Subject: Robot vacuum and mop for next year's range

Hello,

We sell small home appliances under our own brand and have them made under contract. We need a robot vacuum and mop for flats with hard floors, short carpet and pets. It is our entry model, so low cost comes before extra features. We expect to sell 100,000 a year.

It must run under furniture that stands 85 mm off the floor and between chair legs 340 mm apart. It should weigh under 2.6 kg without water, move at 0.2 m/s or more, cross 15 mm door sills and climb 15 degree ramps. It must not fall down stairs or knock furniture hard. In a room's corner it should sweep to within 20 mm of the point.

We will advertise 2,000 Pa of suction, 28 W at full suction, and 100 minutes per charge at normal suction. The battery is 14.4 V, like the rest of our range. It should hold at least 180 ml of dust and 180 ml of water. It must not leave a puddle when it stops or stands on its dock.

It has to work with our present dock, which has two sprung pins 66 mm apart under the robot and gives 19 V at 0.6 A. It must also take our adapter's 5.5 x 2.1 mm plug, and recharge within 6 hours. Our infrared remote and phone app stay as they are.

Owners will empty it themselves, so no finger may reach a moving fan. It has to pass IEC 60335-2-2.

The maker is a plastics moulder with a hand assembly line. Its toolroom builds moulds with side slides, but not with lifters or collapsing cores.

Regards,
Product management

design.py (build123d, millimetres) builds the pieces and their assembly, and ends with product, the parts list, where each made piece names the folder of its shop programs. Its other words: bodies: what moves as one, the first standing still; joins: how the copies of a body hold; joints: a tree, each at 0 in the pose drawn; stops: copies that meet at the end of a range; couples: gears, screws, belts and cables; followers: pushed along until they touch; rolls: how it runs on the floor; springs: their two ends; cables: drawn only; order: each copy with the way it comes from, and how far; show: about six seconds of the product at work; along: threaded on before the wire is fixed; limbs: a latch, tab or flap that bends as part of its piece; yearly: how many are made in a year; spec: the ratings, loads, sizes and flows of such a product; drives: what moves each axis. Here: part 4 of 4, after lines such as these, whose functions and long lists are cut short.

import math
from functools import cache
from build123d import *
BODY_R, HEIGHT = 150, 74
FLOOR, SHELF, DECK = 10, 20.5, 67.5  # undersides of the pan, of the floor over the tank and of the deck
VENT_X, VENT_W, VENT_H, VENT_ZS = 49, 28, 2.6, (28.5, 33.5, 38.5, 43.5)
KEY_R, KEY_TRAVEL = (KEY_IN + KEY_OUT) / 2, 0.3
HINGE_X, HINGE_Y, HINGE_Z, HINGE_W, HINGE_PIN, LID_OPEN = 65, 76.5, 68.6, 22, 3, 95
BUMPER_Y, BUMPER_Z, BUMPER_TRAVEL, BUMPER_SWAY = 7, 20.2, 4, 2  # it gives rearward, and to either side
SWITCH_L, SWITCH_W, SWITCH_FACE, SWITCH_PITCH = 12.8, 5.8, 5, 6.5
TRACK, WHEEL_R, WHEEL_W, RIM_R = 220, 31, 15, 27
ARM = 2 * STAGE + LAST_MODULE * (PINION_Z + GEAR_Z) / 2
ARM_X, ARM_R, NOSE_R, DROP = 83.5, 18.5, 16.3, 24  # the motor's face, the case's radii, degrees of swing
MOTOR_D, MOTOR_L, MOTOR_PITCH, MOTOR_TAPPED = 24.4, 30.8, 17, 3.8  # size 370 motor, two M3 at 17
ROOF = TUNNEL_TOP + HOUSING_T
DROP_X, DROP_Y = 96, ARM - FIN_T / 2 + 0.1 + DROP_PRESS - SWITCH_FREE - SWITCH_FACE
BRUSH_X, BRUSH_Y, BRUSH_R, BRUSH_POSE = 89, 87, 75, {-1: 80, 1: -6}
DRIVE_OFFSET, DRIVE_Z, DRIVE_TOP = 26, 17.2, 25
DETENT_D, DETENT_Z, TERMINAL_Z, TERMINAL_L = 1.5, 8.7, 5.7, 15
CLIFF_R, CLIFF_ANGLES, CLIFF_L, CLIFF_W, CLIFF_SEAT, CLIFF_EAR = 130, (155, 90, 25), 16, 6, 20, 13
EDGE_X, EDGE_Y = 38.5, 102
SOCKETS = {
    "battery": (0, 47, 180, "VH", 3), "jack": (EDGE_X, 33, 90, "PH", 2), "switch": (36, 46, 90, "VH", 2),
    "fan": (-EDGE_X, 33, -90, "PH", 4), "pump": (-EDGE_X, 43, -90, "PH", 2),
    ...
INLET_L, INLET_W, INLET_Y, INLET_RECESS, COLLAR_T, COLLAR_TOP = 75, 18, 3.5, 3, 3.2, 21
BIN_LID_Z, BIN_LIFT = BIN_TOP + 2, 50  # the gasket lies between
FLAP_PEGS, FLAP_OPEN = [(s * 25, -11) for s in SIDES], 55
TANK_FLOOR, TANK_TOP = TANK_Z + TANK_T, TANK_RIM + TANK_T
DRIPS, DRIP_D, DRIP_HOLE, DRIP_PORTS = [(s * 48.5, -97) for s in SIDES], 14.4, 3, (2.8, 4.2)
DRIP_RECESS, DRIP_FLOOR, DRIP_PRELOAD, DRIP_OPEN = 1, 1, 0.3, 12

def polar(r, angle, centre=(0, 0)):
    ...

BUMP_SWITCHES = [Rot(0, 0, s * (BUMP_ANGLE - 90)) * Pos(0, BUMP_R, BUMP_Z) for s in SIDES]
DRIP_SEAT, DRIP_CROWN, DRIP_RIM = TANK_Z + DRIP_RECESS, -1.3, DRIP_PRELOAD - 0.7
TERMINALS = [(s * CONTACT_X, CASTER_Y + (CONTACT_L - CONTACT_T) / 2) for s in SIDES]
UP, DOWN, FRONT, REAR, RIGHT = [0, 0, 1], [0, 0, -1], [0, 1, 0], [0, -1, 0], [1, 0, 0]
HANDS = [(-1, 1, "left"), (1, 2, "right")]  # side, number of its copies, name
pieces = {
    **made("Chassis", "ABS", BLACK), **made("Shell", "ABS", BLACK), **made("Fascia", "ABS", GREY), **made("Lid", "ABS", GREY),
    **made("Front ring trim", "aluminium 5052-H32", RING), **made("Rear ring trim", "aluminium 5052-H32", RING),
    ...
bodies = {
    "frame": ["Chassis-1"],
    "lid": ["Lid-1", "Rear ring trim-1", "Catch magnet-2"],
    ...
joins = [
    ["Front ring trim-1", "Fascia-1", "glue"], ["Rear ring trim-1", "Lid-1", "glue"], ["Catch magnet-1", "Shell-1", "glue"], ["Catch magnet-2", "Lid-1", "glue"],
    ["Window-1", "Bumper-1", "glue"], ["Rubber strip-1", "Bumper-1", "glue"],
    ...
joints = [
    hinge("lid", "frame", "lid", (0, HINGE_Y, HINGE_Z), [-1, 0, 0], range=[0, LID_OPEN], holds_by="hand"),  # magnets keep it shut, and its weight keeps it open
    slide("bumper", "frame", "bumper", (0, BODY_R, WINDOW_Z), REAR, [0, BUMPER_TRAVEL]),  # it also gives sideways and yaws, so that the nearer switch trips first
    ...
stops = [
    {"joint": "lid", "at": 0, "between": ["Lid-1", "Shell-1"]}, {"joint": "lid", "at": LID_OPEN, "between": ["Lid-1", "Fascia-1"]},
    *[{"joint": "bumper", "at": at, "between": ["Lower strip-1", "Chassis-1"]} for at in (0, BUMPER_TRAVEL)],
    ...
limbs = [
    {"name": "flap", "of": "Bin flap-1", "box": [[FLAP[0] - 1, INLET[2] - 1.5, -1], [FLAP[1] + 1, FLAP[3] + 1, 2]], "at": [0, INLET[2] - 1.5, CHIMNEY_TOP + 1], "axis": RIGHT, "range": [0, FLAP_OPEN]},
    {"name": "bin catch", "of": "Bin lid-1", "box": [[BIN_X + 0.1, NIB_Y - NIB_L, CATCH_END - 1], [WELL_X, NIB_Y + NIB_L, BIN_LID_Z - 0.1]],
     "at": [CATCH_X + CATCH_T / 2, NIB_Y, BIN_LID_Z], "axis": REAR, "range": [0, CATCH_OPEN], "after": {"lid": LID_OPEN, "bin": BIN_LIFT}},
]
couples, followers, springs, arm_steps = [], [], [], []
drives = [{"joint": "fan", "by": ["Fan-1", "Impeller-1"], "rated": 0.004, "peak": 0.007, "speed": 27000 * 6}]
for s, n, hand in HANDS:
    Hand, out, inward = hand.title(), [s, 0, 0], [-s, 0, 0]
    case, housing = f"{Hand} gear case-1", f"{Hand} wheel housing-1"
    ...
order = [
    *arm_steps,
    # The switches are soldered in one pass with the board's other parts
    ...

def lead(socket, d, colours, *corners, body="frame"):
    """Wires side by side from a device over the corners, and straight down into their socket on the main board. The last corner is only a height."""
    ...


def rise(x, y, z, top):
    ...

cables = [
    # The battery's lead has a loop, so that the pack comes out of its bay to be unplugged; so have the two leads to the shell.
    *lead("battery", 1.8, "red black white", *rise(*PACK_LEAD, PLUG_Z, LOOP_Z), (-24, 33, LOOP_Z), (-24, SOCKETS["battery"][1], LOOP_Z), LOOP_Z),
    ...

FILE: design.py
for s, n, hand in HANDS:
    cliff_x, cliff_y = polar(CLIFF_R, CLIFF_ANGLES[-1])
    cliff_lane, drop_lane = SOCKETS[f"{hand} cliff"][1], SOCKETS[f"{hand} drop"][1]
    bump_pin = (BUMP_SWITCHES[n - 1] * Pos(-s * 5.3, -4, SWITCH_W / 2)).position
    cables += [
        *lead(f"{hand} wheel", 1.3, "red black green", *rise(s * (ARM_X - MOTOR_L - 4.4), ARM - 9.3, WHEEL_R + 5.5, 55), 55, body=f"{hand} arm"),
        *lead(f"{hand} cliff", 1, "red black yellow", *rise(s * cliff_x, cliff_y, CLIFF_SEAT + 5, 34), (s * 107, 77, 34), (s * 96, 77, 40), (s * 80, cliff_lane, 55), 55),
        *lead(f"{hand} drop", 1, "green yellow", *rise(s * DROP_X, DROP_Y - 3.3, ROOF + 3.4, 63), (s * DROP_X, 62, 63), (s * DROP_X, 76, 58), (s * 90, drop_lane, 58), 58),
        *lead(f"{hand} brush", 1.1, "red black", *rise(s * (BRUSH_X - DRIVE_OFFSET - 7), BRUSH_Y + 7, DRIVE_TOP + 19.5, 55), 55),
        *lead(f"{hand} bump", 1, "white black", bump_pin, *rise(s * 57.2, 106, bump_pin.Z, 54), (s * 53, EDGE_Y - 0.5, 54), 54),
        *lead(f"{hand} contact", 1.4, "red" if s > 0 else "black", *rise(*TERMINALS[n - 1], FLOOR + TERMINAL_Z + TERMINAL_L, 54), 54),
    ]

product = {
    "name": "Robot vacuum and mop",
    "yearly": 100000,
    "pieces": pieces, "bodies": bodies, "joins": joins, "joints": joints, "stops": stops, "couples": couples, "followers": followers,
    "springs": springs, "drives": drives, "cables": cables, "order": order, "limbs": limbs,
    "rolls": {"along": FRONT, "wheels": [["left wheel", "Tyre-1"], ["right wheel", "Tyre-2"], ["caster roller", "Caster roller-1"]]},
    "show": [
        {"move": {"left button": KEY_TRAVEL}, "seconds": 0.3},
        {"move": {"left button": 0, "roll": 400, "left brush": 1080, "right brush": 1080, "fan": 7200, "flap": FLAP_OPEN}, "seconds": 1.8, "steady": True},
        {"move": {"bumper": BUMPER_TRAVEL}, "seconds": 0.3},
        {"move": {"bumper": 0, "roll": 200, "left brush": 1800, "right brush": 1800, "fan": 10800}, "seconds": 1.1},
        {"move": {"lid": LID_OPEN, "flap": 0}, "seconds": 0.8},
        {"move": {"bin handle": 90}, "seconds": 0.3},
        {"move": {"bin": BIN_LIFT}, "seconds": 0.6},
        {"move": {"bin": 0}, "seconds": 0.5},
        {"move": {"bin handle": 0}, "seconds": 0.2},
        {"move": {"lid": 0}, "seconds": 0.6},
    ],
    # 28 W at full suction; the 100 minutes are at normal suction, 21.6 W.
    "spec": {"size": [None, None, HEIGHT], "grams": 2300, "volts": 14.4, "watts": 28, "run_hours": 1.67, "flows": [
        {"of": "air", "bar": 0.02, "in": [0, INLET_Y, FLOOR + 5], "out": [VENT_X, -130, VENT_ZS[1]], "open": {"flap": FLAP_OPEN}},
        {"of": "water", "bar": 0.05, "in": [0, -90, TANK_FLOOR + 4], "out": [DRIPS[1][0] + DRIP_D / 2 + 0.4, DRIPS[1][1], DRIP_SEAT - 0.4],
         "open": {"right drip valve": DRIP_OPEN}, "shut": {"right drip valve": 0}}]},
}
